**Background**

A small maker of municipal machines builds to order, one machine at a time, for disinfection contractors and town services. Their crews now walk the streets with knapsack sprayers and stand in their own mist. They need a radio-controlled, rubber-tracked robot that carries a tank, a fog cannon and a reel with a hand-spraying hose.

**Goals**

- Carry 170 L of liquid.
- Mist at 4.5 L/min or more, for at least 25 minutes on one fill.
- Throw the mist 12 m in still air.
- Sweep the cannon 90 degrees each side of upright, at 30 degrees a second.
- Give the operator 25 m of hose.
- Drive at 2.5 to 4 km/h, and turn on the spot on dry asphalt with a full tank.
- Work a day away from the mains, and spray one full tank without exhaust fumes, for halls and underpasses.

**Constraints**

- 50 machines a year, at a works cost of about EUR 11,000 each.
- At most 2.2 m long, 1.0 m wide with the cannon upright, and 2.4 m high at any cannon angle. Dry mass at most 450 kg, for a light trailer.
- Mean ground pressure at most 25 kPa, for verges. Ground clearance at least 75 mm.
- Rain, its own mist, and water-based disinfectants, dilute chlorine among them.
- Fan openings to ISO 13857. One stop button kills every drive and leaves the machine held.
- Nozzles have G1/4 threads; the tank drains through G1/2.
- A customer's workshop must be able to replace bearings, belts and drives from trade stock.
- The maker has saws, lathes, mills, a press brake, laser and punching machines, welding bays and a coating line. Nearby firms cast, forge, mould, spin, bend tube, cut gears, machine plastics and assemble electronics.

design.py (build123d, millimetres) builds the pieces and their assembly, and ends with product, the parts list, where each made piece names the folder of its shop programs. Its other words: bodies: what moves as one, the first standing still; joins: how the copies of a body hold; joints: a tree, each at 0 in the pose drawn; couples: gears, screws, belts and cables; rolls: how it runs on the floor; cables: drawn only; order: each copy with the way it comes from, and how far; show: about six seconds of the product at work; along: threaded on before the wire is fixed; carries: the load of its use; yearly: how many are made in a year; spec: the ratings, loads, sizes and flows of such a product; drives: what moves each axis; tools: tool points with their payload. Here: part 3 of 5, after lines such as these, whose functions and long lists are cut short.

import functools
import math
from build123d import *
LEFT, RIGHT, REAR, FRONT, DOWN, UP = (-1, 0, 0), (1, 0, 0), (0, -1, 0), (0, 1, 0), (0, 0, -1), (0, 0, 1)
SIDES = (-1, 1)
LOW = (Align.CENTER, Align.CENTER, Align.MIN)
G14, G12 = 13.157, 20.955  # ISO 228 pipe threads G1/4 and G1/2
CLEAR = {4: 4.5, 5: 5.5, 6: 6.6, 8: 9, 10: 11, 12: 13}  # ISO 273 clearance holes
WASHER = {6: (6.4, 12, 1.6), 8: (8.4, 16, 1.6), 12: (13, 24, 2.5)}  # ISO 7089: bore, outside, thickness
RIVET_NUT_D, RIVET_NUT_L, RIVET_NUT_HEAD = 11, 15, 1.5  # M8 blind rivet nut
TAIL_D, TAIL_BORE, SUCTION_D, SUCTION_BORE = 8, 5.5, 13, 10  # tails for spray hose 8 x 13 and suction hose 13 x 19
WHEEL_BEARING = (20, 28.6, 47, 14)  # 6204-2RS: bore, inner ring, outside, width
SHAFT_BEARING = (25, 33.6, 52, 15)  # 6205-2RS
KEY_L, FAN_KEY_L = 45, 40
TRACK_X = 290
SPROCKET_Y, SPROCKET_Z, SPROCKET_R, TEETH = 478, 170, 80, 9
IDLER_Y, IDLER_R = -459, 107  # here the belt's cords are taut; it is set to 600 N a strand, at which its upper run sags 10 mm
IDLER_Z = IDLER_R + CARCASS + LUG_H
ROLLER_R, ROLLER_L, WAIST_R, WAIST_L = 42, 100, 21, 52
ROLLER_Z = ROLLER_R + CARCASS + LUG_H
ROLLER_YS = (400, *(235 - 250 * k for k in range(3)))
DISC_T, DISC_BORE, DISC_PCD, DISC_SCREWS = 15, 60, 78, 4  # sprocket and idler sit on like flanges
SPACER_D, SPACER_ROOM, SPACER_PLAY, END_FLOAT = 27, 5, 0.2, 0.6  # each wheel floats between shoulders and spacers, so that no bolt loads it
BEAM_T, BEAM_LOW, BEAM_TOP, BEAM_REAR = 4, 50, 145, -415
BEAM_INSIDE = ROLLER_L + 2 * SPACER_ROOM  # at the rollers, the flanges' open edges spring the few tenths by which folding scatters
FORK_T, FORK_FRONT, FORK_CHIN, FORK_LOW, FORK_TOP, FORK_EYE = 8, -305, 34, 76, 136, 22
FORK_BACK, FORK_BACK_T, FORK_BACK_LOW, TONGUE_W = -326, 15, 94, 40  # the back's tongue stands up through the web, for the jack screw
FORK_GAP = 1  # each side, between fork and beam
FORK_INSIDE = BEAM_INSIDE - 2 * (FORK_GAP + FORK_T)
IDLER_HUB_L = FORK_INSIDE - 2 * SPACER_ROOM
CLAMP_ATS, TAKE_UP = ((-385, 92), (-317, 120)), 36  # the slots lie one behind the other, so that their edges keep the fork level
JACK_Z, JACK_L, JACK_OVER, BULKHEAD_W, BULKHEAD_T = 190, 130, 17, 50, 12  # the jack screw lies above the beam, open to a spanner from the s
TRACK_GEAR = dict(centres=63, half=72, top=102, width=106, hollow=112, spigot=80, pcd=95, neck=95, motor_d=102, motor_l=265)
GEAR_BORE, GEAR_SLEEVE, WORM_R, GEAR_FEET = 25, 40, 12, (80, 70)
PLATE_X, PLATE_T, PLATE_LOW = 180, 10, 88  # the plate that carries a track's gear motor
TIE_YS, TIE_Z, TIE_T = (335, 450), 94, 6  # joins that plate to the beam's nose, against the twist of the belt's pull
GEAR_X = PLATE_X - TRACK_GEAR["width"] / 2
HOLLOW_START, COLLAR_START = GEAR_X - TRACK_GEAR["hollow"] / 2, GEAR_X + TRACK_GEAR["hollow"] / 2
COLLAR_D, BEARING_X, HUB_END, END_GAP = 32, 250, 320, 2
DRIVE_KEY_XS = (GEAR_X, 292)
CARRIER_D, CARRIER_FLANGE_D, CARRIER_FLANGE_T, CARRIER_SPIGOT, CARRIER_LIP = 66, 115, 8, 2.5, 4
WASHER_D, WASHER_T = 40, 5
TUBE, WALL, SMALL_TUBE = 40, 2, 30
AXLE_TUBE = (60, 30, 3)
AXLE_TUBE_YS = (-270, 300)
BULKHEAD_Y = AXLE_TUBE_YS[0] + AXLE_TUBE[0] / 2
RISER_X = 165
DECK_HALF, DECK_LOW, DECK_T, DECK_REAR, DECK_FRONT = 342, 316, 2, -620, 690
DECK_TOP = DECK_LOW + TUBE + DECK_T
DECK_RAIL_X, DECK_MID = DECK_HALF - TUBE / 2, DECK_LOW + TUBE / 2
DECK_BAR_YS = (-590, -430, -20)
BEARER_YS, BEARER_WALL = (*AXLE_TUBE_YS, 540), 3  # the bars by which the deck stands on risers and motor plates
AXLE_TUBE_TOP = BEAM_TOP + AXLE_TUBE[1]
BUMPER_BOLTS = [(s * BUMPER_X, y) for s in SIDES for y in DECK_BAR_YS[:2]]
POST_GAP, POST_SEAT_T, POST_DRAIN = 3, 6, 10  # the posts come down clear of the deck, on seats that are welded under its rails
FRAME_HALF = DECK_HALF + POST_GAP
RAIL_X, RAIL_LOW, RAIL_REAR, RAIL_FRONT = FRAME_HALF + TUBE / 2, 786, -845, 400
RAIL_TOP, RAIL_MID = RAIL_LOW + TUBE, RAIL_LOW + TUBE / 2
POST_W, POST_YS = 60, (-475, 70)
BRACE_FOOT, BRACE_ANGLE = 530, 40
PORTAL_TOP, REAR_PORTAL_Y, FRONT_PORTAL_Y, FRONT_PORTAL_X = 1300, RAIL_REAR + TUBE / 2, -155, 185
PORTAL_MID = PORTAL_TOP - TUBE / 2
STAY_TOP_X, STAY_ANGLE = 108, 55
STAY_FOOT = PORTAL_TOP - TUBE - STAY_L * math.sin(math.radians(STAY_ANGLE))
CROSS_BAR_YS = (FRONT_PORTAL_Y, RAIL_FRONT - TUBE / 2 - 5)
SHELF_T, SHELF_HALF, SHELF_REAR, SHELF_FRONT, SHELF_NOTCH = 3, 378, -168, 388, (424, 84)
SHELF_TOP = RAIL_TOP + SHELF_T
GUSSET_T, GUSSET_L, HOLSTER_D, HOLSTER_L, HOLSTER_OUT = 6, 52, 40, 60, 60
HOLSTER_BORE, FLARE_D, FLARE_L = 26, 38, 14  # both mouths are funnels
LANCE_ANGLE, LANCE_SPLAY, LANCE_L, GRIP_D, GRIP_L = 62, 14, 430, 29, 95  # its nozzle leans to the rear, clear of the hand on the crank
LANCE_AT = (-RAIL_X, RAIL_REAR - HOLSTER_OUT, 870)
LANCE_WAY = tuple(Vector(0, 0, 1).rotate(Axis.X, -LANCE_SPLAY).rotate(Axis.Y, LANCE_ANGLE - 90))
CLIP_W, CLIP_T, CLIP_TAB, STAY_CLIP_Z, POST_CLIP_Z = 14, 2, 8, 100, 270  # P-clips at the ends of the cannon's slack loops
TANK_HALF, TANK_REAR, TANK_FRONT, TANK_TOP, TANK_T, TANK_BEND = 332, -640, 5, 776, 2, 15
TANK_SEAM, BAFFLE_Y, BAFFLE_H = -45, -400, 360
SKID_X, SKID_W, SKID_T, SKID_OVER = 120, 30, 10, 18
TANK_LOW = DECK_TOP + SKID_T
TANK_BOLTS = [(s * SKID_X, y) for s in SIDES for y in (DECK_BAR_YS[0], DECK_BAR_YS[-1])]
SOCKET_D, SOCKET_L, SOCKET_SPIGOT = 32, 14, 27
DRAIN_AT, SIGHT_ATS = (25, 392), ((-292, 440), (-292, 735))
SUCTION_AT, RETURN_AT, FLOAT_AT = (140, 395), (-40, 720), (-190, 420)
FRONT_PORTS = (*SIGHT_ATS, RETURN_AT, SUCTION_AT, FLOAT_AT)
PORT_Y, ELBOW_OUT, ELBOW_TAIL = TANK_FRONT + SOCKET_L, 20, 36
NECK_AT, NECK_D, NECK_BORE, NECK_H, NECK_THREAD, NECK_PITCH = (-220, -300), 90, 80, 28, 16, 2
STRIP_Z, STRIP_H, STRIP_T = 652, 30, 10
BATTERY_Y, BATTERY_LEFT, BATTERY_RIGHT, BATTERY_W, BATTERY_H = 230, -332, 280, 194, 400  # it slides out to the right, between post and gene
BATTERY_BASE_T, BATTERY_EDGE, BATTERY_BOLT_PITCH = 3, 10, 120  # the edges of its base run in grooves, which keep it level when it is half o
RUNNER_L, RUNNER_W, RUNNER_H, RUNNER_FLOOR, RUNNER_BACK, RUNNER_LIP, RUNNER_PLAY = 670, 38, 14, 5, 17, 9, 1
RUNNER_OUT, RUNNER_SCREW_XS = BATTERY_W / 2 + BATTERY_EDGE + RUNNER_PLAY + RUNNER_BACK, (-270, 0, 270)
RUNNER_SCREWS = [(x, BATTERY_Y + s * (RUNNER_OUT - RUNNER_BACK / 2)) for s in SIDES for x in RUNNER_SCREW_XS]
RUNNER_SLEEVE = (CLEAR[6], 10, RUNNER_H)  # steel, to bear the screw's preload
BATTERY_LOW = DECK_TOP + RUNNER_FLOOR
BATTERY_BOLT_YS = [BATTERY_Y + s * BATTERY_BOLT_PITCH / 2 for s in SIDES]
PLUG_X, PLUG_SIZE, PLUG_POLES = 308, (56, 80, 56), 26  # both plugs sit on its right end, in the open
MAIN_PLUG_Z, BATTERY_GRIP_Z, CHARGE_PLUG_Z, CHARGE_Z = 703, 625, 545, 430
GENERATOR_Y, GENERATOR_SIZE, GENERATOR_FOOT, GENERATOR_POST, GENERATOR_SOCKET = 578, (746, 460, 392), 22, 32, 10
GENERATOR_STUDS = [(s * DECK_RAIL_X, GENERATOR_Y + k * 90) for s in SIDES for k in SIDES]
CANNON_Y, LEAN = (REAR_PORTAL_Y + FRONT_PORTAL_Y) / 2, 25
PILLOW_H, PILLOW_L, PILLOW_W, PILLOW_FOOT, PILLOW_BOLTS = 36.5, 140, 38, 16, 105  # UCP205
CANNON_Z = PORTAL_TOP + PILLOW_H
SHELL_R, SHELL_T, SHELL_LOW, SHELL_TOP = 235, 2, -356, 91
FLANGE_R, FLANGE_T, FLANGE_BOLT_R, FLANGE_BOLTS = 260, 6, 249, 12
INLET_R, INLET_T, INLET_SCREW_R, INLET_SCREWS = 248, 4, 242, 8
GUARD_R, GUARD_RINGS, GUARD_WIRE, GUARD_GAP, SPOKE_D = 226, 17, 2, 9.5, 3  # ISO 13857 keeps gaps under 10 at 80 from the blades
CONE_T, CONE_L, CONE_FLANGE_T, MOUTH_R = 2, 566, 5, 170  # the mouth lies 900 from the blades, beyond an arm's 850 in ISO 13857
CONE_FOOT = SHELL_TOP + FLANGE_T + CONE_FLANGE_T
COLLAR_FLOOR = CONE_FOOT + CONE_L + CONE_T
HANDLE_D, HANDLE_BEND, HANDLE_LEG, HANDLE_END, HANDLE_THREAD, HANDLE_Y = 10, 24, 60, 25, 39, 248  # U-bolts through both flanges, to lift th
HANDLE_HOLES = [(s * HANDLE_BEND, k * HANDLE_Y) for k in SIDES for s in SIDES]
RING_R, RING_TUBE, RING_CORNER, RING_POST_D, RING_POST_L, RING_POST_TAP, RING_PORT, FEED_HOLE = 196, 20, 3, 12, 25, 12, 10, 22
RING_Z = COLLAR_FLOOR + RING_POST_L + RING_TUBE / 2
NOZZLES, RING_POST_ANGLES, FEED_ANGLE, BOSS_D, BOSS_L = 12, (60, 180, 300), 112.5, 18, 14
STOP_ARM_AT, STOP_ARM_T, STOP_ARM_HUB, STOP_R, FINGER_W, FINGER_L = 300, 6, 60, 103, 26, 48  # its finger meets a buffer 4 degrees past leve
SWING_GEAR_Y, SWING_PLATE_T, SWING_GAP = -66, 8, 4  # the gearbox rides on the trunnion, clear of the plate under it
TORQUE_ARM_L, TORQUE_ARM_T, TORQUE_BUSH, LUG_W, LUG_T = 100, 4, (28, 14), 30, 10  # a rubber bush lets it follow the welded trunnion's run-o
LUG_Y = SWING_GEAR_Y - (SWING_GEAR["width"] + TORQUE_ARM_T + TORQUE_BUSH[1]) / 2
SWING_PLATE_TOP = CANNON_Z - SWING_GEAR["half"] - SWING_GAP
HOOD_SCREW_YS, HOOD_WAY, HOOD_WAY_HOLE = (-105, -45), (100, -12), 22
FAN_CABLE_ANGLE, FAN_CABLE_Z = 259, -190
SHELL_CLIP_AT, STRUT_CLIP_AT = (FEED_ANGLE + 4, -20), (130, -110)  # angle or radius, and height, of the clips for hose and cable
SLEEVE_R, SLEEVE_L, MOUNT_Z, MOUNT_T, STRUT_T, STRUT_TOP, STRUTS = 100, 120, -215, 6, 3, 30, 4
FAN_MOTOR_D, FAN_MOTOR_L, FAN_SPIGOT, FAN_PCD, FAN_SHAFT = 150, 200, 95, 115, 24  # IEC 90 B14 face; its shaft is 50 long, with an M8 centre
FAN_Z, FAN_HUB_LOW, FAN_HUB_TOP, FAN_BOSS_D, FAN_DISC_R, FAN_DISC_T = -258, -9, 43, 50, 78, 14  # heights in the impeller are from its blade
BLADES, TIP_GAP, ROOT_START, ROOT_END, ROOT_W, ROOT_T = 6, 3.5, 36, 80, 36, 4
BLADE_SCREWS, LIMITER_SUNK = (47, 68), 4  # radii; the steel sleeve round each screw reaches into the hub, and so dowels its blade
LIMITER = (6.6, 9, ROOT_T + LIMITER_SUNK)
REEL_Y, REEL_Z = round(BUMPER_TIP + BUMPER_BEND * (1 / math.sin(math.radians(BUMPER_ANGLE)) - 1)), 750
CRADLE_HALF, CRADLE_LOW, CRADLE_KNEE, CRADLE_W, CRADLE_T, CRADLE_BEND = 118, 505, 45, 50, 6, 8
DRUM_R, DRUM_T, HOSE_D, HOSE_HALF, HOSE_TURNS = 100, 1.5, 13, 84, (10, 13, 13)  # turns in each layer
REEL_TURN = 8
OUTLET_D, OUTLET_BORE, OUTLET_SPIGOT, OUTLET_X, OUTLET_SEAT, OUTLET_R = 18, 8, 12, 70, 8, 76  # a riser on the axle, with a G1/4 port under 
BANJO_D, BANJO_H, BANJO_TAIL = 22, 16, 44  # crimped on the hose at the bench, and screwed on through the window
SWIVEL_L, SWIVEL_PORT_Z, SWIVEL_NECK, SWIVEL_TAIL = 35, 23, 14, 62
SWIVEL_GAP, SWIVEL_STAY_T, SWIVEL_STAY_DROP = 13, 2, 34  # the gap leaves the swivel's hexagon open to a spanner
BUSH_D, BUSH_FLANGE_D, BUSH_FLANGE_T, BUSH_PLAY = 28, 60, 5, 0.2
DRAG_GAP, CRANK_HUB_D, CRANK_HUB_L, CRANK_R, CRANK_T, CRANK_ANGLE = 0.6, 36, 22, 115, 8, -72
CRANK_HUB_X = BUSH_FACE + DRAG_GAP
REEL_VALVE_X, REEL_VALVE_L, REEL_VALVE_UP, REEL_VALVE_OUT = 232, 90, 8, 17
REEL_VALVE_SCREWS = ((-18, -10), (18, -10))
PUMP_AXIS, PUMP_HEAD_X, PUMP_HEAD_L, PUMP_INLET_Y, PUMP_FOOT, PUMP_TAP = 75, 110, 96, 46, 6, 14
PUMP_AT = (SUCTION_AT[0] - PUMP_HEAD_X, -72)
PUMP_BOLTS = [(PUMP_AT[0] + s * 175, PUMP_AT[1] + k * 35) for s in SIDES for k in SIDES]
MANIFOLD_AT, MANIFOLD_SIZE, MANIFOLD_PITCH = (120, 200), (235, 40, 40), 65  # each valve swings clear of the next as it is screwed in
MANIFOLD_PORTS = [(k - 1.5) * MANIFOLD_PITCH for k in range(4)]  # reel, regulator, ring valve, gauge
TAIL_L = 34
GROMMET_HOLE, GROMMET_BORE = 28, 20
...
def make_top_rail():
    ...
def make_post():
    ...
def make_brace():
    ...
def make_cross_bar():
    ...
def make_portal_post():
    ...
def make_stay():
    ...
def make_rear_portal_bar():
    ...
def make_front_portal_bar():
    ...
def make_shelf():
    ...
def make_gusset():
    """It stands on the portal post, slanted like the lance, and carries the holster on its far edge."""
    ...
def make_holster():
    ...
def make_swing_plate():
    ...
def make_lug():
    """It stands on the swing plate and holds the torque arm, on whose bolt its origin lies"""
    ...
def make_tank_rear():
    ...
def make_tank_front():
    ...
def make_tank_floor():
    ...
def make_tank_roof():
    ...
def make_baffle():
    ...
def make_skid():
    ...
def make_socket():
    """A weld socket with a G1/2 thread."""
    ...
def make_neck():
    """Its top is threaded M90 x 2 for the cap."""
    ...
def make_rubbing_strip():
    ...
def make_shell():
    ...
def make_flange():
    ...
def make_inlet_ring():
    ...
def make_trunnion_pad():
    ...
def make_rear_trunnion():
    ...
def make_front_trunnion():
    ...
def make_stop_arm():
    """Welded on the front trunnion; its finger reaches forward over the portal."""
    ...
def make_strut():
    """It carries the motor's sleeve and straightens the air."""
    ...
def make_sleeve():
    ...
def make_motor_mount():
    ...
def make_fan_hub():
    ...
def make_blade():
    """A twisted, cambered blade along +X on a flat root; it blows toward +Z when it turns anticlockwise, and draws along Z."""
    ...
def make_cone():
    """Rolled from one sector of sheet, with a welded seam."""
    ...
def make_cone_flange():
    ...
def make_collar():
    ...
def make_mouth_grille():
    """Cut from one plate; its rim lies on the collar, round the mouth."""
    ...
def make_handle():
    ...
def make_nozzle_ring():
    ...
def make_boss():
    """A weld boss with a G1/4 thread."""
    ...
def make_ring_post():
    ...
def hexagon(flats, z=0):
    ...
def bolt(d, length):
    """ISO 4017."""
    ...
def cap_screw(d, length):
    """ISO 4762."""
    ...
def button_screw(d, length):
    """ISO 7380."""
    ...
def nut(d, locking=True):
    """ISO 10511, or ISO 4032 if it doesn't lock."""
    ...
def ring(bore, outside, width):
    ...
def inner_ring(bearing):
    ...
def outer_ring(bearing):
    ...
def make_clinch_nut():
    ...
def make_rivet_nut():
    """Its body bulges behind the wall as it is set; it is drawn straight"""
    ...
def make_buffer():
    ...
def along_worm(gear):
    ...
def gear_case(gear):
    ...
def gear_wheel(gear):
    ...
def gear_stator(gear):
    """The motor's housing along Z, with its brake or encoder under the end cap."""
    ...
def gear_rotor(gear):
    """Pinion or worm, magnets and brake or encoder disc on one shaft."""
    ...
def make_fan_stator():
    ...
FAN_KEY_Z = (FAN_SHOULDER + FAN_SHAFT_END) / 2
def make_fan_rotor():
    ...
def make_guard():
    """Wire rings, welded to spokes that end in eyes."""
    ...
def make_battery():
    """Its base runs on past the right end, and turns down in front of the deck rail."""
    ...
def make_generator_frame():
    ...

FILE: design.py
def make_generator_casing():
    w, d, h = GENERATOR_SIZE
    post = GENERATOR_POST
    with BuildPart() as casing:
        with BuildSketch(Plane.XY.offset(GENERATOR_FOOT + 8)):
            Rectangle(w - 8, d - 2 * post)
            Rectangle(w - 2 * post, d - 8)
        extrude(amount=h - 16)
        with Locations(at(0, d / 2 - 4, GENERATOR_FOOT + h / 2, FRONT, RIGHT)), GridLocations(300, 24, 2, 10):
            Box(240, 10, 10, mode=Mode.SUBTRACT)  # cooling slots
        with Locations(at(w / 2 - 4, 0, GENERATOR_FOOT + h / 2, RIGHT, FRONT)), GridLocations(1, 24, 1, 10):
            Box(280, 10, 10, mode=Mode.SUBTRACT)
        with Locations(at(PLUG_X, -d / 2, CHARGE_Z - DECK_TOP, REAR)):
            Cylinder(22, 2 * GENERATOR_SOCKET)  # socket of the charging lead, beside the battery's end
    return casing.part


def make_generator_panel():
    with BuildPart() as panel:
        Box(370, 105, 3, align=LOW)
        with Locations((125, 0, 3)):
            Box(75, 70, 4, align=LOW)  # meter
        with Locations((-145, -18, 3), (-75, -18, 3), (25, -18, 3)):
            Cylinder(20, 9, align=LOW)  # sockets
        with Locations(*[(x, 30, 3) for x in (-145, -75, -10, 50)]):
            Cylinder(9, 8, align=LOW)  # switches and lamps
    return panel.part


def make_fuel_tank():
    with BuildPart() as tank:
        with BuildSketch():
            RectangleRounded(GENERATOR_SIZE[0] - 76, 360, 40)
        extrude(amount=42)
        fillet(tank.edges().group_by(Axis.Z)[-1], 16)
        with Locations((120, 0, 42)):
            Cylinder(35, 18, align=LOW)
    return tank.part


# ==== Bought: liquid. A threaded fitting bears on z = 0, with its thread toward -Z

def threaded_stub(thread, flats, high=7):
    with BuildPart() as stub:
        revolve(steps(-10, (thread, 0)), axis=Axis.Z)
        extrude(hexagon(flats), amount=high)
    return stub.part


def adjustable_stub(thread, flats):
    """ISO 1179-3: the body is aimed first, and its lock nut then presses a washer on the O-ring."""
    with BuildPart() as stub:
        revolve(steps(-10, (thread, 0), (flats, 1), (thread, 9)), axis=Axis.Z)
        extrude(hexagon(flats, 1), amount=6)
    return stub.part


def barb(d, length):
    with BuildPart() as tail:
        revolve(half((0, 0), (d / 2, 0), (d / 2, length - 10), (d / 2 + 0.8, length - 10), (d / 2 - 0.4, length), (0, length)), axis=Axis.Z)
    return tail.part


def make_hose_tail():
    with BuildPart() as tail:
        add(threaded_stub(G14, 17))
        add(barb(TAIL_D, TAIL_L))
        Hole(TAIL_BORE / 2)
    return tail.part


def make_plug():
    return threaded_stub(G14, 17)


def make_drain_plug():
    with BuildPart() as plug:
        revolve(steps(-12, (G12, 0), (44, 20)), axis=Axis.Z)
        chamfer(rims(plug, (44, 20)), 3)
        with Locations((0, 0, 12)), PolarLocations(24, 8):
            Cylinder(4, 18, mode=Mode.SUBTRACT)
    return plug.part


def elbow(tail, bore):
    with BuildPart() as body:
        add(adjustable_stub(G12, 26))
        revolve(steps(9, (22, ELBOW_OUT + 10)), axis=Axis.Z)
        with Locations(at(0, 0, ELBOW_OUT, RIGHT)):
            add(barb(tail, ELBOW_TAIL))
            Cylinder(bore / 2, ELBOW_TAIL, align=LOW, mode=Mode.SUBTRACT)
        revolve(steps(-10, (12, ELBOW_OUT + 6)), axis=Axis.Z, mode=Mode.SUBTRACT)
    return body.part


STRAINER_OUT, STRAINER_TAIL = SHELF_WAYS[0][1] - PUMP_AT[1] - PUMP_INLET_Y, 52


def make_strainer():
    """Screwed into the pump, above the liquid, so that its bowl along +X comes off dry; the inlet points along +Y."""
    with BuildPart() as strainer:
        add(adjustable_stub(G12, 26))
        revolve(steps(9, (28, STRAINER_OUT)), axis=Axis.Z)
        with Locations(at(0, 0, STRAINER_OUT, RIGHT)):
            with Locations((0, 0, -22)):
                Cylinder(22, 50, align=LOW)
            with Locations((0, 0, 28)):
                Cylinder(30, 75, align=LOW)
        with Locations(at(0, 0, STRAINER_OUT, FRONT)):
            add(barb(SUCTION_D, STRAINER_TAIL))
            Cylinder(SUCTION_BORE / 2, STRAINER_TAIL, align=LOW, mode=Mode.SUBTRACT)
        revolve(steps(-10, (12, STRAINER_OUT + 6)), axis=Axis.Z, mode=Mode.SUBTRACT)
    return strainer.part


FLOAT_L = 22


def make_float_switch():
    with BuildPart() as switch:
        add(threaded_stub(G12, 26))
        revolve(steps(-80, (17, -35), (10, -10), (14, FLOAT_L)), axis=Axis.Z)
    return switch.part


def make_filler_cap():
    with BuildPart() as cap:
        revolve(steps(-NECK_THREAD + 2, (NECK_D + 14, 6)), axis=Axis.Z)
        chamfer(rims(cap, (NECK_D + 14, 6)), 3)
        revolve(steps(-NECK_THREAD + 2, (NECK_D, 0)), axis=Axis.Z, mode=Mode.SUBTRACT)
        with PolarLocations(NECK_D / 2 + 9, 12):
            Hole(5)
        Hole(1)  # breather
    return cap.part


NOZZLE_L = 28


def make_nozzle():
    with BuildPart() as nozzle:
        add(threaded_stub(G14, 17, 9))
        Cylinder(6, 16, align=LOW)
        extrude(hexagon(14, 16), amount=8)
        with Locations((0, 0, 24)):
            Cone(6, 3, NOZZLE_L - 24, align=LOW)
        revolve(steps(-10, (6, 22), (1, NOZZLE_L)), axis=Axis.Z, mode=Mode.SUBTRACT)
    return nozzle.part


PUMP_INLET, PUMP_OUTLET, PUMP_BOX = (PUMP_HEAD_X, PUMP_INLET_Y, PUMP_AXIS), (PUMP_HEAD_X + PUMP_HEAD_L / 2, 0, PUMP_AXIS), (-60, 0, PUMP_AXIS + 85)


def make_pump():
    with BuildPart() as pump:
        with BuildSketch():
            RectangleRounded(376, 96, 10)
            with Locations(*[(x - PUMP_AT[0], y - PUMP_AT[1]) for x, y in PUMP_BOLTS]):
                Circle(CLEAR[6] / 2, mode=Mode.SUBTRACT)
        extrude(amount=PUMP_FOOT)
        Box(260, 60, PUMP_AXIS - 30, align=LOW)
        with Locations(at(-155, 0, PUMP_AXIS, RIGHT)):
            Cylinder(54, 205, align=LOW)  # motor
            Cylinder(38, 260, align=LOW)
        with Locations((PUMP_HEAD_X, 0, PUMP_AXIS)):
            Box(PUMP_HEAD_L, 2 * PUMP_INLET_Y, 110)  # diaphragm head
            Cylinder(16, 100, align=LOW)
            with Locations((0, 0, 120)):
                Sphere(42)  # air chamber
        with Locations((PUMP_BOX[0], 0, PUMP_BOX[2] - 20)):
            Box(80, 64, 40)  # terminal box
        with Locations(at(*PUMP_INLET, FRONT)):
            Hole(G12 / 2, PUMP_TAP)
        with Locations(at(*PUMP_OUTLET, RIGHT)):
            Hole(G14 / 2, PUMP_TAP)
    return pump.part


VALVE_PORT_Z, VALVE_TAIL, VALVE_H = 24, 44, 90


def valve_body():
    """An angle body whose outlet points along +X."""
    with BuildPart() as body:
        add(adjustable_stub(G14, 17))
        revolve(steps(9, (28, 40)), axis=Axis.Z)
        with Locations(at(0, 0, VALVE_PORT_Z, RIGHT)):
            add(barb(TAIL_D, VALVE_TAIL))
            Cylinder(TAIL_BORE / 2, VALVE_TAIL, align=LOW, mode=Mode.SUBTRACT)
        revolve(steps(-10, (8, VALVE_PORT_Z + 5)), axis=Axis.Z, mode=Mode.SUBTRACT)
    return body.part


def make_regulator():
    with BuildPart() as regulator:
        add(valve_body())
        revolve(steps(40, (22, 70), (36, VALVE_H)), axis=Axis.Z)
    return regulator.part


def make_ring_valve():
    with BuildPart() as valve:
        add(valve_body())
        with Locations((0, 0, 40)):
            Box(32, 30, VALVE_H - 40, align=LOW)  # coil and plug
    return valve.part


def make_gauge():
    with BuildPart() as gauge:
        add(threaded_stub(G14, 14, 18))
        with Locations(at(0, 0, 47, RIGHT)):
            Cylinder(31.5, 28)
    return gauge.part


def make_reel_valve():
    """A ball valve on a foot; it lies along X, and its wing stands on +Z."""
    with BuildPart() as valve:
        Box(50, 34, 3, align=LOW)
        with Locations((0, REEL_VALVE_UP)):
            Box(22, 22, REEL_VALVE_OUT + 15, align=LOW)
        with Locations((0, REEL_VALVE_UP, REEL_VALVE_OUT + 15)):
            Box(50, 14, 14, align=LOW)
        with Locations(*[at(0, REEL_VALVE_UP, REEL_VALVE_OUT, (s, 0, 0)) for s in SIDES]):
            add(barb(TAIL_D, REEL_VALVE_L / 2))
        with Locations(at(0, REEL_VALVE_UP, REEL_VALVE_OUT, RIGHT)):
            Hole(TAIL_BORE / 2)
        with Locations(*REEL_VALVE_SCREWS):
            Hole(CLEAR[4] / 2, 3)
    return valve.part


def make_banjo():
    """Its tail points along +X."""
    with BuildPart() as banjo:
        Cylinder(BANJO_D / 2, BANJO_H, align=LOW)
        with Locations(at(0, 0, BANJO_H / 2, RIGHT)):
            add(barb(TAIL_D, BANJO_TAIL))
            Cylinder(TAIL_BORE / 2, BANJO_TAIL, align=LOW, mode=Mode.SUBTRACT)
        revolve(steps(0, (G14 + 0.2, 4), (BANJO_D - 4, BANJO_H - 4), (G14 + 0.2, BANJO_H)), axis=Axis.Z, mode=Mode.SUBTRACT)
    return banjo.part


def make_banjo_screw():
    with BuildPart() as screw:
        revolve(steps(-BANJO_H - 10, (G14, 0)), axis=Axis.Z)
        extrude(hexagon(17), amount=7)
        revolve(steps(-BANJO_H - 10, (7, -4)), axis=Axis.Z, mode=Mode.SUBTRACT)
        with Locations(at(0, 0, -BANJO_H / 2, RIGHT)):
            Hole(TAIL_BORE / 2)
    return screw.part


def make_swivel_body():
    """It rides on its spindle, clear of the hexagon; its hose tail points down."""
    with BuildPart() as body:
        Cylinder(15, SWIVEL_L, align=LOW)
        with Locations(at(0, 0, SWIVEL_PORT_Z, REAR)):
            Cylinder(SWIVEL_NECK / 2, SWIVEL_STAY_DROP + 4, align=LOW)
            add(barb(TAIL_D, SWIVEL_TAIL))
            Cylinder(TAIL_BORE / 2, SWIVEL_TAIL, align=LOW, mode=Mode.SUBTRACT)
        revolve(steps(0, (14.1, 15), (10, SWIVEL_PORT_Z + 5)), axis=Axis.Z, mode=Mode.SUBTRACT)
    return body.part


def make_swivel_spindle():
    with BuildPart() as spindle:
        add(threaded_stub(G14, 17))
        Cylinder(7, 24, align=LOW)
        Hole(4)
    return spindle.part


def make_crank_handle():
    with BuildPart() as handle:
        revolve(steps(-CRANK_T, (8, 0), (14, 8), (20, 70)), axis=Axis.Z)
        fillet(rims(handle, (20, 70)), 6)
    return handle.part


LANCE_PORT = (0, -48, HOLSTER_L / 2 + 20)


def make_lance():
    """It hangs nozzle down, with its grip in the holster's funnel; every step on it is a taper."""
    rim, neck = HOLSTER_L / 2, HOLSTER_BORE - 2
    seat = [(d / 2, rim - FLARE_L * (FLARE_D - d) / (FLARE_D - HOLSTER_BORE)) for d in (neck, GRIP_D)]
    nozzle = [(r, up - LANCE_L) for r, up in ((0, 0), (5, 0), (8, 8), (8, 28), (5.5, 44))]
    with BuildPart() as lance:
        revolve(half(*nozzle, (5.5, -160), (10, -120), (10, -50), (neck / 2, -rim), *seat, (GRIP_D / 2, rim + GRIP_L), (0, rim + GRIP_L)), axis=Axis.Z)
        fillet(rims(lance, (GRIP_D, rim + GRIP_L)), 6)
        with BuildSketch(Plane.XZ):
            Polygon((10, rim + 12), (30, rim + 20), (30, rim + GRIP_L - 8), (24, rim + GRIP_L - 8), (24, rim + 28), (10, rim + 24), align=None)
        extrude(amount=6, both=True)  # trigger
        with Locations(at(0, 0, LANCE_PORT[2], REAR)):
            add(barb(TAIL_D, -LANCE_PORT[1]))
    return lance.part


# ==== Bought: electrics and small fittings

def module(size, ribs=0):
    """A cased unit that stands on z = 0, with two M4 threads in its back and a row of terminals on its face."""
    w, h, depth = size
    with BuildPart() as case:
        with BuildSketch():
            RectangleRounded(w, h, 4)
        extrude(amount=depth - 8)
        with Locations((0, 0, depth - 8)):
            Box(w - 12, 18, 8, align=LOW)
            if ribs:
                with GridLocations((w - 14) / (ribs - 1), h / 2 + 8, ribs, 2):
                    Box(3, h / 2 - 18, 7, align=LOW)
        with Locations(*module_screws(size)):
            Hole(4 / 2, 9)
    return case.part


GLAND_OUT = 24


@functools.cache
def gland(d):
    with BuildPart() as body:
        add(threaded_stub(d, d + 4, 5))
        revolve(steps(5, (d, 8), (d + 4, GLAND_OUT)), axis=Axis.Z)
        chamfer(rims(body, (d + 4, GLAND_OUT)), 3)
        Hole(GLAND_BORE[d] / 2 + 0.1)
    return body.part


@functools.cache
def grommet(hole, wall):
    with BuildPart() as rubber:
        revolve(steps(-wall - 2.5, (hole + 3, -wall), (hole, 0), (hole + 7, 2.5), bore=hole - GROMMET_HOLE + GROMMET_BORE), axis=Axis.Z)
    return rubber.part


def make_duct_seal():
    """Each cable is pushed through a membrane of its own, which closes on it."""
    with BuildPart() as plate:
        revolve(steps(-2 * SHEET - 2.5, (DUCT_HOLE + 3, -2 * SHEET), (DUCT_HOLE, 0), (DUCT_HOLE + 8, 3)), axis=Axis.Z)
        for d, u, w in DUCT_WAYS.values():
            with Locations((u, DUCT_AT[1] - w)):
                Hole(d / 2 + 0.1)
    return plate.part


def make_filter_mat():
    with BuildPart() as mat:
        with BuildSketch():
            RectangleRounded(*FILTER_SIZE[:2], 6)
        extrude(amount=FILTER_SIZE[2])
    return mat.part


@functools.cache
def tube_plug(w, h, wall):
    """Its ribs stand 0.5 proud and fold as it is driven in; they are drawn as one plain shank"""
    with BuildPart() as plug:
        with BuildSketch():
            RectangleRounded(w, h, 2 * wall)
        extrude(amount=3)
        with BuildSketch():
            RectangleRounded(w - 2 * wall + 0.06, h - 2 * wall + 0.06, wall + 0.03)
        extrude(amount=-12)
    return plug.part


PANEL_DEPTH = 38


def panel_fitting(*front):
    """An M22 barrel behind the panel; front is the stepped shape before it."""
    with BuildPart() as fitting:
        revolve(steps(-PANEL_DEPTH, (19, -14), (22, 0), *front), axis=Axis.Z)
        chamfer(rims(fitting, front[-1]), 2)
    return fitting.part


def make_lamp():
    return panel_fitting((29, 4), (24, 12))


def make_stop_button():
    return panel_fitting((30, 8), (20, 18), (40, 30))


def make_reset_button():
    return panel_fitting((29, 9), (22, 12))


def make_key_switch():
    with BuildPart() as switch:
        add(panel_fitting((30, 12)))
        with Locations((0, 0, 12)):
            Box(7, 34, 18, align=LOW)
    return switch.part


BEACON_D, BEACON_FOOT, BEACON_H = 74, 48, 152


def make_beacon():
    with BuildPart() as beacon:
        add(panel_fitting((BEACON_D + 4, BEACON_FOOT)))
        with Locations((0, 0, BEACON_FOOT)):
            Cone(BEACON_D / 2, BEACON_D / 2 - 2, BEACON_H - BEACON_FOOT, align=LOW)
        fillet(beacon.edges().group_by(Axis.Z)[-1], 8)
    return beacon.part


def make_meter():
    with BuildPart() as meter:
        Box(METER_CUT[0] + 6, METER_CUT[1] + 6, 4, align=LOW)
        with Locations((0, 0, 4)):
            Box(METER_CUT[0] - 10, METER_CUT[1] - 10, 2, mode=Mode.SUBTRACT)
        with Locations((0, 0, -PANEL_DEPTH)):
            Box(METER_CUT[0] - 0.4, METER_CUT[1] - 0.4, PANEL_DEPTH, align=LOW)
        with Locations((0, 0, -SHEET - 3)):
            Box(METER_CUT[0] + 1, 16, 3, align=LOW)  # snap catches
    return meter.part


def make_cooler():
    with BuildPart() as cooler:
        with BuildSketch():
            RectangleRounded(COOLER_SIZE, COOLER_SIZE, 6)
            Circle(COOLER_SIZE / 2 - 2, mode=Mode.SUBTRACT)
            Circle(22)
            with PolarLocations(0, 2, 45, 180):
                Rectangle(COOLER_SIZE, 3)
            with GridLocations(COOLER_PITCH, COOLER_PITCH, 2, 2):
                Circle(CLEAR[4] / 2, mode=Mode.SUBTRACT)
        extrude(amount=COOLER_T)
    return cooler.part


@functools.cache
def p_clip(d):
    out, up = clip_eye(d)
    with BuildPart() as clip:
        with BuildSketch(Plane.YZ):
            Polygon((-CLIP_W / 2, 0), (out, 0), (out, CLIP_T), (-CLIP_W / 2, CLIP_T), align=None)
            with Locations((out, up + 0.1)):
                Circle(up)
                Circle(d / 2 + 0.2, mode=Mode.SUBTRACT)
        extrude(amount=CLIP_W / 2, both=True)
        Hole(CLEAR[4] / 2)
    return clip.part


def make_antenna():
    with BuildPart() as antenna:
        add(threaded_stub(16, 20, 5))
        Cylinder(7, 34, align=LOW)
        with Locations(at(0, 0, 26, FRONT)):
            Cone(6, 4, 110, align=LOW)
    return antenna.part

def make_hinge_door_leaf():
    """Both leaves are drawn in the cabinet's u, v, w; this one wraps round the door's edge."""
    start, lip, face = HINGE_DOOR_U - 8, CABINET_SIZE[0] / 2 + DOOR_LAP, DOOR_W + HINGE_T
    knee = HINGE_PIN[1] + KNUCKLE_R + 1
    with BuildPart() as leaf:
        with BuildSketch(Plane.XZ):
            Polygon((start, DOOR_W), (lip, DOOR_W), (lip, knee), (lip + HINGE_T, knee), (lip + HINGE_T, face), (start, face), align=None)
        extrude(amount=HINGE_L / 2, both=True)
        with BuildSketch(Plane.XZ):
            Polygon((lip, knee), HINGE_PIN, (HINGE_PIN[0], knee), align=None)
            with Locations(HINGE_PIN):
                Circle(KNUCKLE_R)
        extrude(amount=HINGE_L / 4 - 0.2, both=True)
        with Locations(at(HINGE_PIN[0], 0, HINGE_PIN[1], FRONT)):
            Cylinder(2, HINGE_L)
        with Locations(*[(HINGE_DOOR_U, s * HINGE_SCREW_V) for s in SIDES]):
            Hole(CLEAR[4] / 2)
    return leaf.part


def make_hinge_wall_leaf():
    wall, (u, w) = CABINET_SIZE[0] / 2, HINGE_PIN
    with BuildPart() as leaf:
        with BuildSketch(Plane.XZ):
            Polygon((wall, HINGE_WALL_W - 8), (wall + HINGE_T, HINGE_WALL_W - 8), (wall + HINGE_T, w - 13), (u + 2, w - 2), (u - 2, w + 1), (wall, w - 9), align=None)
            with Locations(HINGE_PIN):
                Circle(KNUCKLE_R)
        extrude(amount=HINGE_L / 2, both=True)
        with Locations(at(u, 0, w, FRONT)):
            Cylinder(KNUCKLE_R + 4, HINGE_L / 2, mode=Mode.SUBTRACT)
            Hole(2.05)
        with Locations(*[at(wall, s * HINGE_SCREW_V, HINGE_WALL_W, RIGHT) for s in SIDES]):
            Hole(CLEAR[4] / 2)
    return leaf.part


LATCH_FLANGE = 4


def make_latch_housing():
    with BuildPart() as housing:
        revolve(steps(0.2 - LATCH_DEPTH, (22, 0), (30, LATCH_FLANGE), bore=LATCH_SPINDLE + 0.1), axis=Axis.Z)
        chamfer(rims(housing, (30, LATCH_FLANGE)), 2)
    return housing.part


def make_door_knob():
    """The latch's wing and spindle; the cam sits on its square."""
    with BuildPart() as knob:
        revolve(steps(-LATCH_DEPTH, (LATCH_SPINDLE, LATCH_FLANGE), (20, 8)), axis=Axis.Z)
        with BuildSketch(Plane.XY.offset(8)):
            SlotOverall(56, 14, rotation=90)
        extrude(amount=10)
        with Locations(at(0, 0, -LATCH_DEPTH, DOWN, RIGHT)):
            Box(LATCH_SQUARE, LATCH_SQUARE, CAM_SIZE[2] - 0.5, align=LOW)
            with Locations((0, 0, CAM_SIZE[2])):
                Hole(6 / 2, 12)
    return knob.part


def make_latch_cam():
    """It points along -X, and its edges are ramps."""
    reach, width, thickness = CAM_SIZE
    with BuildPart() as cam:
        with BuildSketch(Plane.YZ.offset(width / 2)):
            Polygon((-width / 2, 0), (width / 2, 0), (width / 2, 1.5), (3, thickness), (-3, thickness), (-width / 2, 1.5), align=None)
        extrude(amount=-reach - width / 2)
        Box(width, width, thickness, align=LOW)
        Box(LATCH_SQUARE + 0.1, LATCH_SQUARE + 0.1, thickness, align=LOW, mode=Mode.SUBTRACT)
    return cam.part


# ==== Where the sub-assemblies stand

DRIVES = [at(0, SPROCKET_Y, SPROCKET_Z, (s, 0, 0), (0, *polar(1, SPROCKET_TURN)[:2])) for s in SIDES]
GEARS = [at(s * GEAR_X, SPROCKET_Y, SPROCKET_Z, RIGHT, FRONT) for s in SIDES]
CARRIERS = [at(s * (PLATE_X + PLATE_T), SPROCKET_Y, SPROCKET_Z, (s, 0, 0), FRONT) for s in SIDES]
ROLLERS = [at(s * TRACK_X, y, ROLLER_Z, RIGHT, FRONT) for s in SIDES for y in ROLLER_YS]
IDLERS = [at(s * TRACK_X, IDLER_Y, IDLER_Z, (-s, 0, 0), FRONT) for s in SIDES]
WHEEL_ENDS = [wheel * at(0, 0, k * length / 2, (0, 0, k)) for wheels, length in ((ROLLERS, ROLLER_L), (IDLERS, IDLER_HUB_L)) for wheel in wheels for k in SIDES]
CANNON = Pos(0, CANNON_Y, CANNON_Z) * Rot(0, LEAN, 0)
TRUNNIONS = [CANNON * at(0, 0, 0, (0, k, 0), (-k, 0, 0)) for k in SIDES]
PILLOW_ATS = [(s * PILLOW_BOLTS / 2, y) for y in (REAR_PORTAL_Y, FRONT_PORTAL_Y) for s in SIDES]
SWING = at(0, SWING_GEAR_Y, CANNON_Z, REAR, DOWN)
FAN = CANNON * Pos(0, 0, MOUNT_Z)
IMPELLER = CANNON * Pos(0, 0, FAN_Z)
BLADE_SEATS = [IMPELLER * at(*polar(radius, angle, ROOT_T / 2 + LIMITER_SUNK), DOWN) for angle in spaced(BLADES) for radius in BLADE_SCREWS]
SHAFT_ENDS = [drive * end for drive in DRIVES for end in (Pos(0, 0, HUB_END), at(0, 0, HOLLOW_START, DOWN))]
FORK_CLAMPS = [at(s * TRACK_X + k * (BEAM_INSIDE / 2 + BEAM_T), y, z, (k, 0, 0)) for s in SIDES for k in SIDES for y, z in CLAMP_ATS]
POST_BOLTS = [at(s * (FRAME_HALF + TUBE), y, DECK_MID, (s, 0, 0)) for s in SIDES for y in POST_YS]
BATTERY_NUTS = [at(DECK_HALF, y, DECK_MID, RIGHT) for y in BATTERY_BOLT_YS]
BUFFER_NUTS = [Pos(s * STOP_R, FRONT_PORTAL_Y, PORTAL_TOP) for s in SIDES]
STAYS = [at(s * FRAME_HALF, REAR_PORTAL_Y, STAY_FOOT, UP, (s, 0, 0)) * Rot(0, STAY_ANGLE - 90, 0) for s in SIDES]
STRUT_PLACES = [CANNON * Rot(0, 0, angle) * Rot(90, 0, 0) for angle in spaced(STRUTS)]
CABLE_CLIPS = [STAYS[0] * at(0, -SMALL_TUBE / 2, STAY_CLIP_Z, REAR, UP), STRUT_PLACES[3] * at(*STRUT_CLIP_AT, STRUT_T / 2, UP, REAR)]
HOSE_CLIPS = [at(FRONT_PORTAL_X - TUBE / 2, FRONT_PORTAL_Y, RAIL_TOP + POST_CLIP_Z, LEFT, REAR), CANNON * at(*polar(SHELL_R, *SHELL_CLIP_AT), polar(1, SHELL_CLIP_AT[0]), UP)]
REEL = at(0, REEL_Y, REEL_Z, RIGHT, (0, *polar(1, REEL_TURN)[:2]))
BANJO = REEL * at(0, OUTLET_R, OUTLET_X, FRONT, LEFT)
BUSHES = [at(s * CRADLE_HALF, REEL_Y, REEL_Z, (s, 0, 0), (0, s, 0)) for s in SIDES]
SWIVEL_BODY = BUSHES[1] * Pos(0, 0, BUSH_FLANGE_T + SWIVEL_GAP)
CRANK = at(-CRANK_HUB_X, REEL_Y, REEL_Z, LEFT, (0, *polar(1, CRANK_ANGLE)[:2]))
CRANK_HUB = REEL * at(0, 0, -CRANK_HUB_X, DOWN, REAR)
LANCE = at(*LANCE_AT, LANCE_WAY, (LANCE_WAY[2], 0, -LANCE_WAY[0]))
PUMP = Pos(*PUMP_AT, SHELF_TOP)
STRAINER, PUMP_TAIL = PUMP * at(*PUMP_INLET, FRONT, RIGHT), PUMP * at(*PUMP_OUTLET, RIGHT)
MANIFOLD = Pos(*MANIFOLD_AT, SHELF_TOP + MANIFOLD_SIZE[2] / 2)
PORTS = [MANIFOLD * at(x, 0, MANIFOLD_SIZE[2] / 2, UP, REAR) for x in MANIFOLD_PORTS]
REEL_VALVE = at(REEL_VALVE_X, DECK_BAR_YS[0] - TUBE / 2, DECK_MID, REAR, RIGHT)
BASE = at(CABINET_X, CABINET_Y, BASE_Z, LEFT, REAR)
CABINET = at(CABINET_X, CABINET_Y, CABINET_Z, LEFT, REAR)
BEACON = CABINET * at(BEACON_AT[0], CABINET_SIZE[1] / 2, BEACON_AT[1], FRONT)
DOOR_FITTINGS = [CABINET * Pos(u, v, DOOR_W) for u, v in DOOR_HOLES]
LATCH = DOOR_FITTINGS[-1]
LOUVRE_PLACES = [BASE * at(s * BASE_SIZE[0] / 2, 0, LOUVRE_W, (s, 0, 0), (0, 0, -s)) for s in SIDES]
GLANDS = {  # by thread size
    size: [BASE * at(u, -BASE_SIZE[1] / 2, w, REAR) for d, u, w in FLOOR_GLANDS.values() if d == size] for size in GLAND_BORE
}
GLANDS[25] += [BASE * at(*FAN_GLAND, 0, DOWN)]
GLANDS[16] += [CABINET * at(u, v, 0, DOWN) for u, v in BACK_GLANDS.values()]
ANTENNA = CABINET * at(*ANTENNA_AT, 0, DOWN, LEFT)
BEHIND = at(0, 0, -SHEET, DOWN)  # from a fitting on sheet to its back nut


def copies(piece, places):
    return [place * piece for place in places]


def motor_place(place, gear):
    return place * along_worm(gear) * Pos(0, 0, gear["neck"])


def on_circle(place, radius, count, z, up=UP, first=0):
    return [place * at(*polar(radius, angle, z), up) for angle in spaced(count, first)]


if __name__ == "__main__":
    assembly = Compound(children=[
        *copies(make_beam(), [Pos(s * TRACK_X, 0, 0) for s in SIDES]),  # Beam
        *copies(make_bulkhead(), [at(s * TRACK_X, BULKHEAD_Y + BULKHEAD_T, JACK_Z, REAR, RIGHT) for s in SIDES]),  # Bulkhead
        *copies(make_axle_tube(), [at(-DECK_HALF, y, BEAM_TOP + AXLE_TUBE[1] / 2, RIGHT, FRONT) for y in AXLE_TUBE_YS]),  # Axle tube
        *copies(make_riser(), [Pos(s * RISER_X, AXLE_TUBE_YS[0], AXLE_TUBE_TOP) * Rot(0, 0, 90) for s in SIDES]),  # Riser
        *copies(make_motor_plate(), [at(x, 0, 0, RIGHT, FRONT) for x in (-PLATE_X - PLATE_T, PLATE_X)]),  # Motor plate
        *copies(make_tie(), [Pos(x, TIE_YS[0], TIE_Z) for x in (BEAM_INSIDE / 2 + BEAM_T - TRACK_X, PLATE_X + PLATE_T)]),  # Tie
        *copies(make_deck_bar(), [at(TUBE - DECK_HALF, y, DECK_MID, RIGHT, FRONT) for y in DECK_BAR_YS]),  # Deck bar
        *copies(make_bearer(), [at(TUBE - DECK_HALF, y, DECK_MID, RIGHT, FRONT) for y in BEARER_YS]),  # Bearer
        *copies(make_deck_rail(), [at(s * DECK_RAIL_X, DECK_REAR, DECK_MID, FRONT, RIGHT) for s in SIDES]),  # Deck rail
        *copies(make_deck_sleeve(), [Pos(x, y, DECK_MID) for x, y in (*BUMPER_BOLTS, *TANK_BOLTS, *GENERATOR_STUDS)]),  # Deck sleeve
        *copies(make_post_sleeve(), [at(s * DECK_RAIL_X, y, DECK_MID, RIGHT) for s in SIDES for y in POST_YS]),  # Post sleeve
        *copies(make_post_sleeve(), [Pos(x, y, PORTAL_MID) for x, y in PILLOW_ATS]),  # Post sleeve
        *copies(make_post_seat(), [at(s * RAIL_X, y, DECK_LOW - POST_SEAT_T, UP, (s, 0, 0)) for s in SIDES for y in POST_YS]),  # Post seat
        Pos(0, 0, DECK_TOP - DECK_T) * make_deck_plate(),  # Deck plate-1
        *copies(make_rivet_nut(), BATTERY_NUTS + BUFFER_NUTS),  # Rivet nut
        *copies(tube_plug(*AXLE_TUBE), [at(s * DECK_HALF, y, BEAM_TOP + AXLE_TUBE[1] / 2, (s, 0, 0), FRONT) for s in SIDES for y in AXLE_TUBE_YS]),  # Axle tube plug
        *copies(tube_plug(TUBE, TUBE, WALL), [at(s * DECK_RAIL_X, y, DECK_MID, way, RIGHT) for s in SIDES for y, way in ((DECK_REAR, REAR), (DECK_FRONT, FRONT))]),  # Rail plug
        *copies(tube_plug(TUBE, TUBE, WALL), [at(s * RAIL_X, y, RAIL_MID, way, RIGHT) for s in SIDES for y, way in ((RAIL_REAR, REAR), (RAIL_FRONT, FRONT))]),  # Rail plug
        *copies(grommet(GROMMET_HOLE, DECK_T), [Pos(x, y, DECK_TOP) for x, y in DECK_WAYS]),  # Grommet

        *copies(make_belt(), [at(s * TRACK_X, 0, 0, RIGHT, FRONT) for s in SIDES]),  # Belt
        *copies(make_roller(), ROLLERS),  # Roller
        *copies(make_roller_axle(), ROLLERS),  # Roller axle
        *copies(make_idler(), IDLERS),  # Idler
        *copies(make_idler_hub(), IDLERS),  # Idler hub
        *copies(make_idler_axle(), IDLERS),  # Idler axle
        *copies(inner_ring(WHEEL_BEARING), [end * Pos(0, 0, -WHEEL_BEARING[3]) for end in WHEEL_ENDS]),  # Wheel bearing inner
        *copies(outer_ring(WHEEL_BEARING), [end * Pos(0, 0, -WHEEL_BEARING[3]) for end in WHEEL_ENDS]),  # Wheel bearing outer
        *copies(make_spacer(), WHEEL_ENDS),  # Spacer
        *copies(bolt(10, 20), [end * Pos(0, 0, SPACER_ROOM + (BEAM_T if k < 2 * len(ROLLERS) else FORK_T)) for k, end in enumerate(WHEEL_ENDS)]),  # Axle bolt
        *copies(cap_screw(8, 25), [place for idler in IDLERS for place in on_circle(idler, DISC_PCD / 2, DISC_SCREWS, -DISC_T / 2, DOWN)]),  # Idler screw
        *copies(make_fork_leg(), [at(s * TRACK_X + x, 0, 0, RIGHT, FRONT) for s in SIDES for x in (-FORK_INSIDE / 2 - FORK_T, FORK_INSIDE / 2)]),  # Fork leg
        *copies(make_fork_back(), [at(s * TRACK_X, FORK_BACK, 0, REAR, RIGHT) for s in SIDES]),  # Fork back
        *copies(make_fork_shim(), [at(s * TRACK_X + x, 0, 0, RIGHT, FRONT) for s in SIDES for x in (-BEAM_INSIDE / 2, BEAM_INSIDE / 2 - FORK_GAP)]),  # Fork shim
        *copies(ring(*WASHER[8]), FORK_CLAMPS),  # Fork washer
        *copies(bolt(8, 16), [clamp * Pos(0, 0, WASHER[8][2]) for clamp in FORK_CLAMPS]),  # Fork bolt
        *copies(bolt(12, JACK_L), [at(s * TRACK_X, FORK_BACK + JACK_L, JACK_Z, FRONT) for s in SIDES]),  # Jack screw
        *copies(nut(12, False), [at(s * TRACK_X, BULKHEAD_Y + BULKHEAD_T, JACK_Z, FRONT) for s in SIDES]),  # Jack nut

        *copies(gear_case(TRACK_GEAR), GEARS),  # Track gearbox
        *copies(gear_wheel(TRACK_GEAR), [drive * Pos(0, 0, GEAR_X) for drive in DRIVES]),  # Track output gear
        *copies(gear_stator(TRACK_GEAR), [motor_place(gear, TRACK_GEAR) for gear in GEARS]),  # Track stator
        *copies(gear_rotor(TRACK_GEAR), [motor_place(gear, TRACK_GEAR) for gear in GEARS]),  # Track rotor
        *copies(make_drive_shaft(), DRIVES),  # Drive shaft
        *copies(key_seat(GEAR_BORE, KEY_L), [drive * Pos(0, 0, x) for drive in DRIVES for x in DRIVE_KEY_XS]),  # Key
        *copies(inner_ring(SHAFT_BEARING), [drive * Pos(0, 0, BEARING_X) for drive in DRIVES]),  # Shaft bearing inner
        *copies(outer_ring(SHAFT_BEARING), [drive * Pos(0, 0, BEARING_X) for drive in DRIVES]),  # Shaft bearing outer
        *copies(make_bearing_carrier(), CARRIERS),  # Bearing carrier
        *copies(cap_screw(8, 30), [place for carrier in CARRIERS for place in on_circle(carrier, TRACK_GEAR["pcd"] / 2, 4, CARRIER_FLANGE_T)]),  # Carrier screw
        *copies(make_sprocket_hub(), [drive * Pos(0, 0, TRACK_X) for drive in DRIVES]),  # Sprocket hub
        *copies(make_sprocket(), [drive * Pos(0, 0, TRACK_X) for drive in DRIVES]),  # Sprocket
        *copies(cap_screw(8, 25), [place for drive in DRIVES for place in on_circle(drive, DISC_PCD / 2, DISC_SCREWS, TRACK_X + DISC_T / 2)]),  # Sprocket screw
        *copies(make_end_washer(), SHAFT_ENDS),  # End washer
        *copies(bolt(10, 25), [end * Pos(0, 0, WASHER_T) for end in SHAFT_ENDS]),  # End bolt

        Pos(0, 0, DECK_LOW - SMALL_TUBE / 2) * make_bumper(),  # Bumper-1
        *copies(make_bumper_sleeve(), [Pos(x, y, DECK_LOW - SMALL_TUBE / 2) for x, y in BUMPER_BOLTS]),  # Bumper sleeve
        Pos(0, REEL_Y, DECK_LOW) * make_reel_post(),  # Reel post-1
        Pos(0, REEL_Y, REEL_Z) * make_cradle(),  # Cradle-1
        *copies(bolt(8, 85), [Pos(x, y, DECK_TOP) for x, y in BUMPER_BOLTS]),  # Bumper bolt
        *copies(nut(8), [at(x, y, DECK_LOW - SMALL_TUBE, DOWN) for x, y in BUMPER_BOLTS]),  # Bumper nut

        Pos(0, 0, TANK_LOW) * make_tank_floor(),  # Tank floor-1
        Pos(0, 0, TANK_LOW + TANK_T) * make_tank_rear(),  # Tank rear-1
        Pos(0, 0, TANK_LOW + TANK_T) * make_tank_front(),  # Tank front-1
        Pos(0, 0, TANK_TOP - TANK_T) * make_tank_roof(),  # Tank roof-1
        at(0, BAFFLE_Y, TANK_LOW + TANK_T + BAFFLE_H / 2, REAR, RIGHT) * make_baffle(),  # Baffle-1
        *copies(make_skid(), [Pos(s * SKID_X, 0, DECK_TOP) for s in SIDES]),  # Skid
        *copies(make_socket(), [*[at(x, TANK_FRONT, z, FRONT) for x, z in FRONT_PORTS], at(DRAIN_AT[0], TANK_REAR, DRAIN_AT[1], REAR)]),  # Socket
        Pos(*NECK_AT, TANK_TOP) * make_neck(),  # Neck-1
        Pos(*NECK_AT, TANK_TOP + NECK_H) * make_filler_cap(),  # Filler cap-1
        at(DRAIN_AT[0], TANK_REAR - SOCKET_L, DRAIN_AT[1], REAR) * make_drain_plug(),  # Drain plug-1
        *copies(elbow(TAIL_D, TAIL_BORE), [at(x, PORT_Y, z, FRONT, way) for (x, z), way in zip((*SIGHT_ATS, RETURN_AT), (UP, DOWN, UP))]),  # Elbow
        at(SUCTION_AT[0], PORT_Y, SUCTION_AT[1], FRONT, UP) * elbow(SUCTION_D, SUCTION_BORE),  # Suction elbow-1
        at(FLOAT_AT[0], PORT_Y, FLOAT_AT[1], FRONT, UP) * make_float_switch(),  # Float switch-1
        at(0, TANK_REAR, STRIP_Z, REAR, RIGHT) * make_rubbing_strip(),  # Rubbing strip-1
        *copies(bolt(8, 50), [at(x, y, DECK_LOW, DOWN) for x, y in TANK_BOLTS]),  # Tank bolt

        *copies(make_runner(), [at(0, BATTERY_Y + s * RUNNER_OUT, DECK_TOP, (-s, 0, 0), (0, -s, 0)) for s in SIDES]),  # Runner
        *copies(ring(*RUNNER_SLEEVE), [Pos(x, y, DECK_TOP) for x, y in RUNNER_SCREWS]),  # Runner sleeve
        *copies(ring(*WASHER[6]), [Pos(x, y, DECK_TOP + RUNNER_H) for x, y in RUNNER_SCREWS]),  # Runner washer
        *copies(button_screw(6, 25), [Pos(x, y, DECK_TOP + RUNNER_H + WASHER[6][2]) for x, y in RUNNER_SCREWS]),  # Runner screw
        *copies(make_clinch_nut(), [at(x, y, DECK_TOP - DECK_T, DOWN) for x, y in RUNNER_SCREWS]),  # Runner nut
        Pos(0, BATTERY_Y, BATTERY_LOW) * make_battery(),  # Battery-1
        *copies(ring(*WASHER[8]), [place * Pos(0, 0, RIVET_NUT_HEAD + BATTERY_BASE_T) for place in BATTERY_NUTS]),  # Battery washer
        *copies(bolt(8, 20), [place * Pos(0, 0, RIVET_NUT_HEAD + BATTERY_BASE_T + WASHER[8][2]) for place in BATTERY_NUTS]),  # Battery bolt
        Pos(0, GENERATOR_Y, DECK_TOP) * make_generator_frame(),  # Generator frame-1
        Pos(0, GENERATOR_Y, DECK_TOP) * make_generator_casing(),  # Generator casing-1
        at(4 - GENERATOR_SIZE[0] / 2, GENERATOR_Y, 685, LEFT, REAR) * make_generator_panel(),  # Generator panel-1
        Pos(0, GENERATOR_Y + 32, DECK_TOP + GENERATOR_FOOT + GENERATOR_SIZE[2]) * make_fuel_tank(),  # Fuel tank-1
        *copies(nut(8), [at(x, y, DECK_LOW, DOWN) for x, y in GENERATOR_STUDS]),  # Deck nut

        *copies(make_top_rail(), [at(s * RAIL_X, RAIL_REAR, RAIL_MID, FRONT, RIGHT) for s in SIDES]),  # Top rail
        *copies(make_cross_bar(), [at(-FRAME_HALF, y, RAIL_MID, RIGHT, UP) for y in CROSS_BAR_YS]),  # Cross bar
        *copies(make_post(), [Pos(s * RAIL_X, y, DECK_LOW) for s in SIDES for y in POST_YS]),  # Post
        *copies(make_wide_sleeve(), [place * Pos(0, 0, -TUBE / 2) for place in POST_BOLTS]),  # Wide sleeve
        *copies(make_brace(), [Pos(s * RAIL_X, POST_YS[0] - POST_W / 2, BRACE_FOOT) * Rot(90 - BRACE_ANGLE, 0, 90) for s in SIDES]),  # Brace
        *copies(make_portal_post(), [at(s * x, y, RAIL_TOP, UP, (s, 0, 0)) for x, y in ((RAIL_X, REAR_PORTAL_Y), (FRONT_PORTAL_X, FRONT_PORTAL_Y)) for s in SIDES]),  # Portal post
        at(-RAIL_X, REAR_PORTAL_Y, PORTAL_MID, RIGHT, UP) * make_rear_portal_bar(),  # Rear portal bar-1
        at(-FRONT_PORTAL_X, FRONT_PORTAL_Y, PORTAL_MID, RIGHT, UP) * make_front_portal_bar(),  # Front portal bar-1
        *copies(make_stay(), STAYS),  # Stay
        Pos(0, 0, RAIL_TOP) * make_shelf(),  # Shelf-1
        Pos(0, 0, SWING_PLATE_TOP) * make_swing_plate(),  # Swing plate-1
        at(TORQUE_ARM_L, LUG_Y, CANNON_Z, REAR, RIGHT) * make_lug(),  # Lug-1
        *copies(make_buffer(), [place * Pos(0, 0, RIVET_NUT_HEAD) for place in BUFFER_NUTS]),  # Buffer
        Pos(LANCE_AT[0], RAIL_REAR, LANCE_AT[2]) * Rot(0, LANCE_ANGLE - 90, 0) * at(0, 0, 0, RIGHT, UP) * make_gusset(),  # Gusset-1
        LANCE * make_holster(),  # Holster-1
        *copies(grommet(GROMMET_HOLE, SHELF_T), [Pos(x, y, SHELF_TOP) for x, y in SHELF_WAYS]),  # Shelf grommet
        Pos(*HOOD_WAY, SWING_PLATE_TOP) * grommet(HOOD_WAY_HOLE, SWING_PLATE_T),  # Plate grommet-1
        *copies(make_post_shim(), [at(s * DECK_HALF, y, DECK_MID, (s, 0, 0), FRONT) for s in SIDES for y in POST_YS]),  # Post shim
        *copies(ring(*WASHER[12]), POST_BOLTS),  # Post washer
        *copies(bolt(12, 110), [place * Pos(0, 0, WASHER[12][2]) for place in POST_BOLTS]),  # Post bolt
        *copies(nut(12), [at(s * (DECK_HALF - TUBE), y, DECK_MID, (-s, 0, 0), FRONT) for s in SIDES for y in POST_YS]),  # Post nut

        CANNON * make_shell(),  # Shell-1
        CANNON * Pos(0, 0, SHELL_TOP) * make_flange(),  # Flange-1
        CANNON * Pos(0, 0, SHELL_LOW - INLET_T) * make_inlet_ring(),  # Inlet ring-1
        *copies(make_trunnion_pad(), [CANNON * Rot(0, 0, k * 90) for k in SIDES]),  # Trunnion pad
        TRUNNIONS[0] * make_rear_trunnion(),  # Rear trunnion-1
        TRUNNIONS[1] * make_front_trunnion(),  # Front trunnion-1
        TRUNNIONS[1] * Pos(0, 0, STOP_ARM_AT) * make_stop_arm(),  # Stop arm-1
        *copies(make_strut(), STRUT_PLACES),  # Strut
        FAN * make_sleeve(),  # Sleeve-1
        FAN * Pos(0, 0, -MOUNT_T) * make_motor_mount(),  # Motor mount-1
        CANNON * at(*polar(SHELL_R, FAN_CABLE_ANGLE, FAN_CABLE_Z), polar(1, FAN_CABLE_ANGLE)) * grommet(GROMMET_HOLE, SHELL_T),  # Grommet-4
        FAN * make_fan_stator(),  # Fan stator-1
        FAN * make_fan_rotor(),  # Fan rotor-1
        *copies(cap_screw(8, 16), on_circle(FAN, FAN_PCD / 2, 4, -MOUNT_T, DOWN, 45)),  # Fan motor screw
        FAN * Pos(0, 0, FAN_KEY_Z) * key_seat(FAN_SHAFT, FAN_KEY_L),  # Fan key-1
        IMPELLER * make_fan_hub(),  # Fan hub-1
        *copies(make_blade(), [IMPELLER * Rot(0, 0, angle) for angle in spaced(BLADES)]),  # Blade
        *copies(ring(*LIMITER), BLADE_SEATS),  # Limiter
        *copies(ring(*WASHER[6]), [seat * Pos(0, 0, LIMITER[2]) for seat in BLADE_SEATS]),  # Blade washer
        *copies(cap_screw(6, 20), [seat * Pos(0, 0, LIMITER[2] + WASHER[6][2]) for seat in BLADE_SEATS]),  # Blade screw
        IMPELLER * at(0, 0, FAN_HUB_LOW, DOWN) * make_fan_washer(),  # Fan washer-1
        IMPELLER * at(0, 0, FAN_HUB_LOW - WASHER_T, DOWN) * bolt(8, 20),  # Fan bolt-1
        CANNON * Pos(0, 0, SHELL_LOW - INLET_T - SPOKE_D) * make_guard(),  # Guard-1
        *copies(button_screw(4, 8), on_circle(CANNON, INLET_SCREW_R, INLET_SCREWS, SHELL_LOW - INLET_T - SPOKE_D, DOWN, 180 / INLET_SCREWS)),  # Guard screw
        CANNON * Pos(0, 0, CONE_FOOT - CONE_FLANGE_T) * make_cone_flange(),  # Cone flange-1
        CANNON * Pos(0, 0, CONE_FOOT) * make_cone(),  # Cone-1
        CANNON * Pos(0, 0, COLLAR_FLOOR) * make_collar(),  # Collar-1
        CANNON * Pos(0, 0, COLLAR_FLOOR) * make_mouth_grille(),  # Mouth grille-1

        *copies(make_handle(), [CANNON * Pos(0, k * HANDLE_Y, CONE_FOOT) for k in SIDES]),  # Handle
        *copies(nut(HANDLE_D, False), [CANNON * Pos(x, y, CONE_FOOT) for x, y in HANDLE_HOLES]),  # Handle nut
        *copies(nut(HANDLE_D), [CANNON * at(x, y, SHELL_TOP, DOWN, RIGHT) for x, y in HANDLE_HOLES]),  # Handle lock nut
        *copies(ring(*WASHER[6]), on_circle(CANNON, FLANGE_BOLT_R, FLANGE_BOLTS, CONE_FOOT, UP, 180 / FLANGE_BOLTS)),  # Flange washer
        *copies(bolt(6, 14), on_circle(CANNON, FLANGE_BOLT_R, FLANGE_BOLTS, CONE_FOOT + WASHER[6][2], UP, 180 / FLANGE_BOLTS)),  # Flange bolt
        CANNON * Pos(0, 0, RING_Z) * make_nozzle_ring(),  # Nozzle ring-1
        *copies(make_boss(), [*on_circle(CANNON, RING_R, NOZZLES, RING_Z + RING_TUBE / 2, UP, 90 / NOZZLES), CANNON * at(*polar(RING_R, FEED_ANGLE, RING_Z - RING_TUBE / 2), DOWN)]),  # Boss
        *copies(make_ring_post(), [CANNON * Pos(*polar(RING_R, angle, COLLAR_FLOOR)) for angle in RING_POST_ANGLES]),  # Ring post
        *copies(cap_screw(6, 12), [CANNON * at(*polar(RING_R, angle, COLLAR_FLOOR - CONE_T), DOWN) for angle in RING_POST_ANGLES]),  # Ring screw
        *copies(make_nozzle(), on_circle(CANNON, RING_R, NOZZLES, RING_Z + RING_TUBE / 2 + BOSS_L, UP, 90 / NOZZLES)),  # Nozzle
        CANNON * at(*polar(RING_R, FEED_ANGLE, RING_Z - RING_TUBE / 2 - BOSS_L), DOWN) * make_hose_tail(),  # Hose tail-1
        *copies(p_clip(MOTOR_CABLE_D), CABLE_CLIPS),  # Cable clip
        *copies(p_clip(HOSE_D), HOSE_CLIPS),  # Hose clip
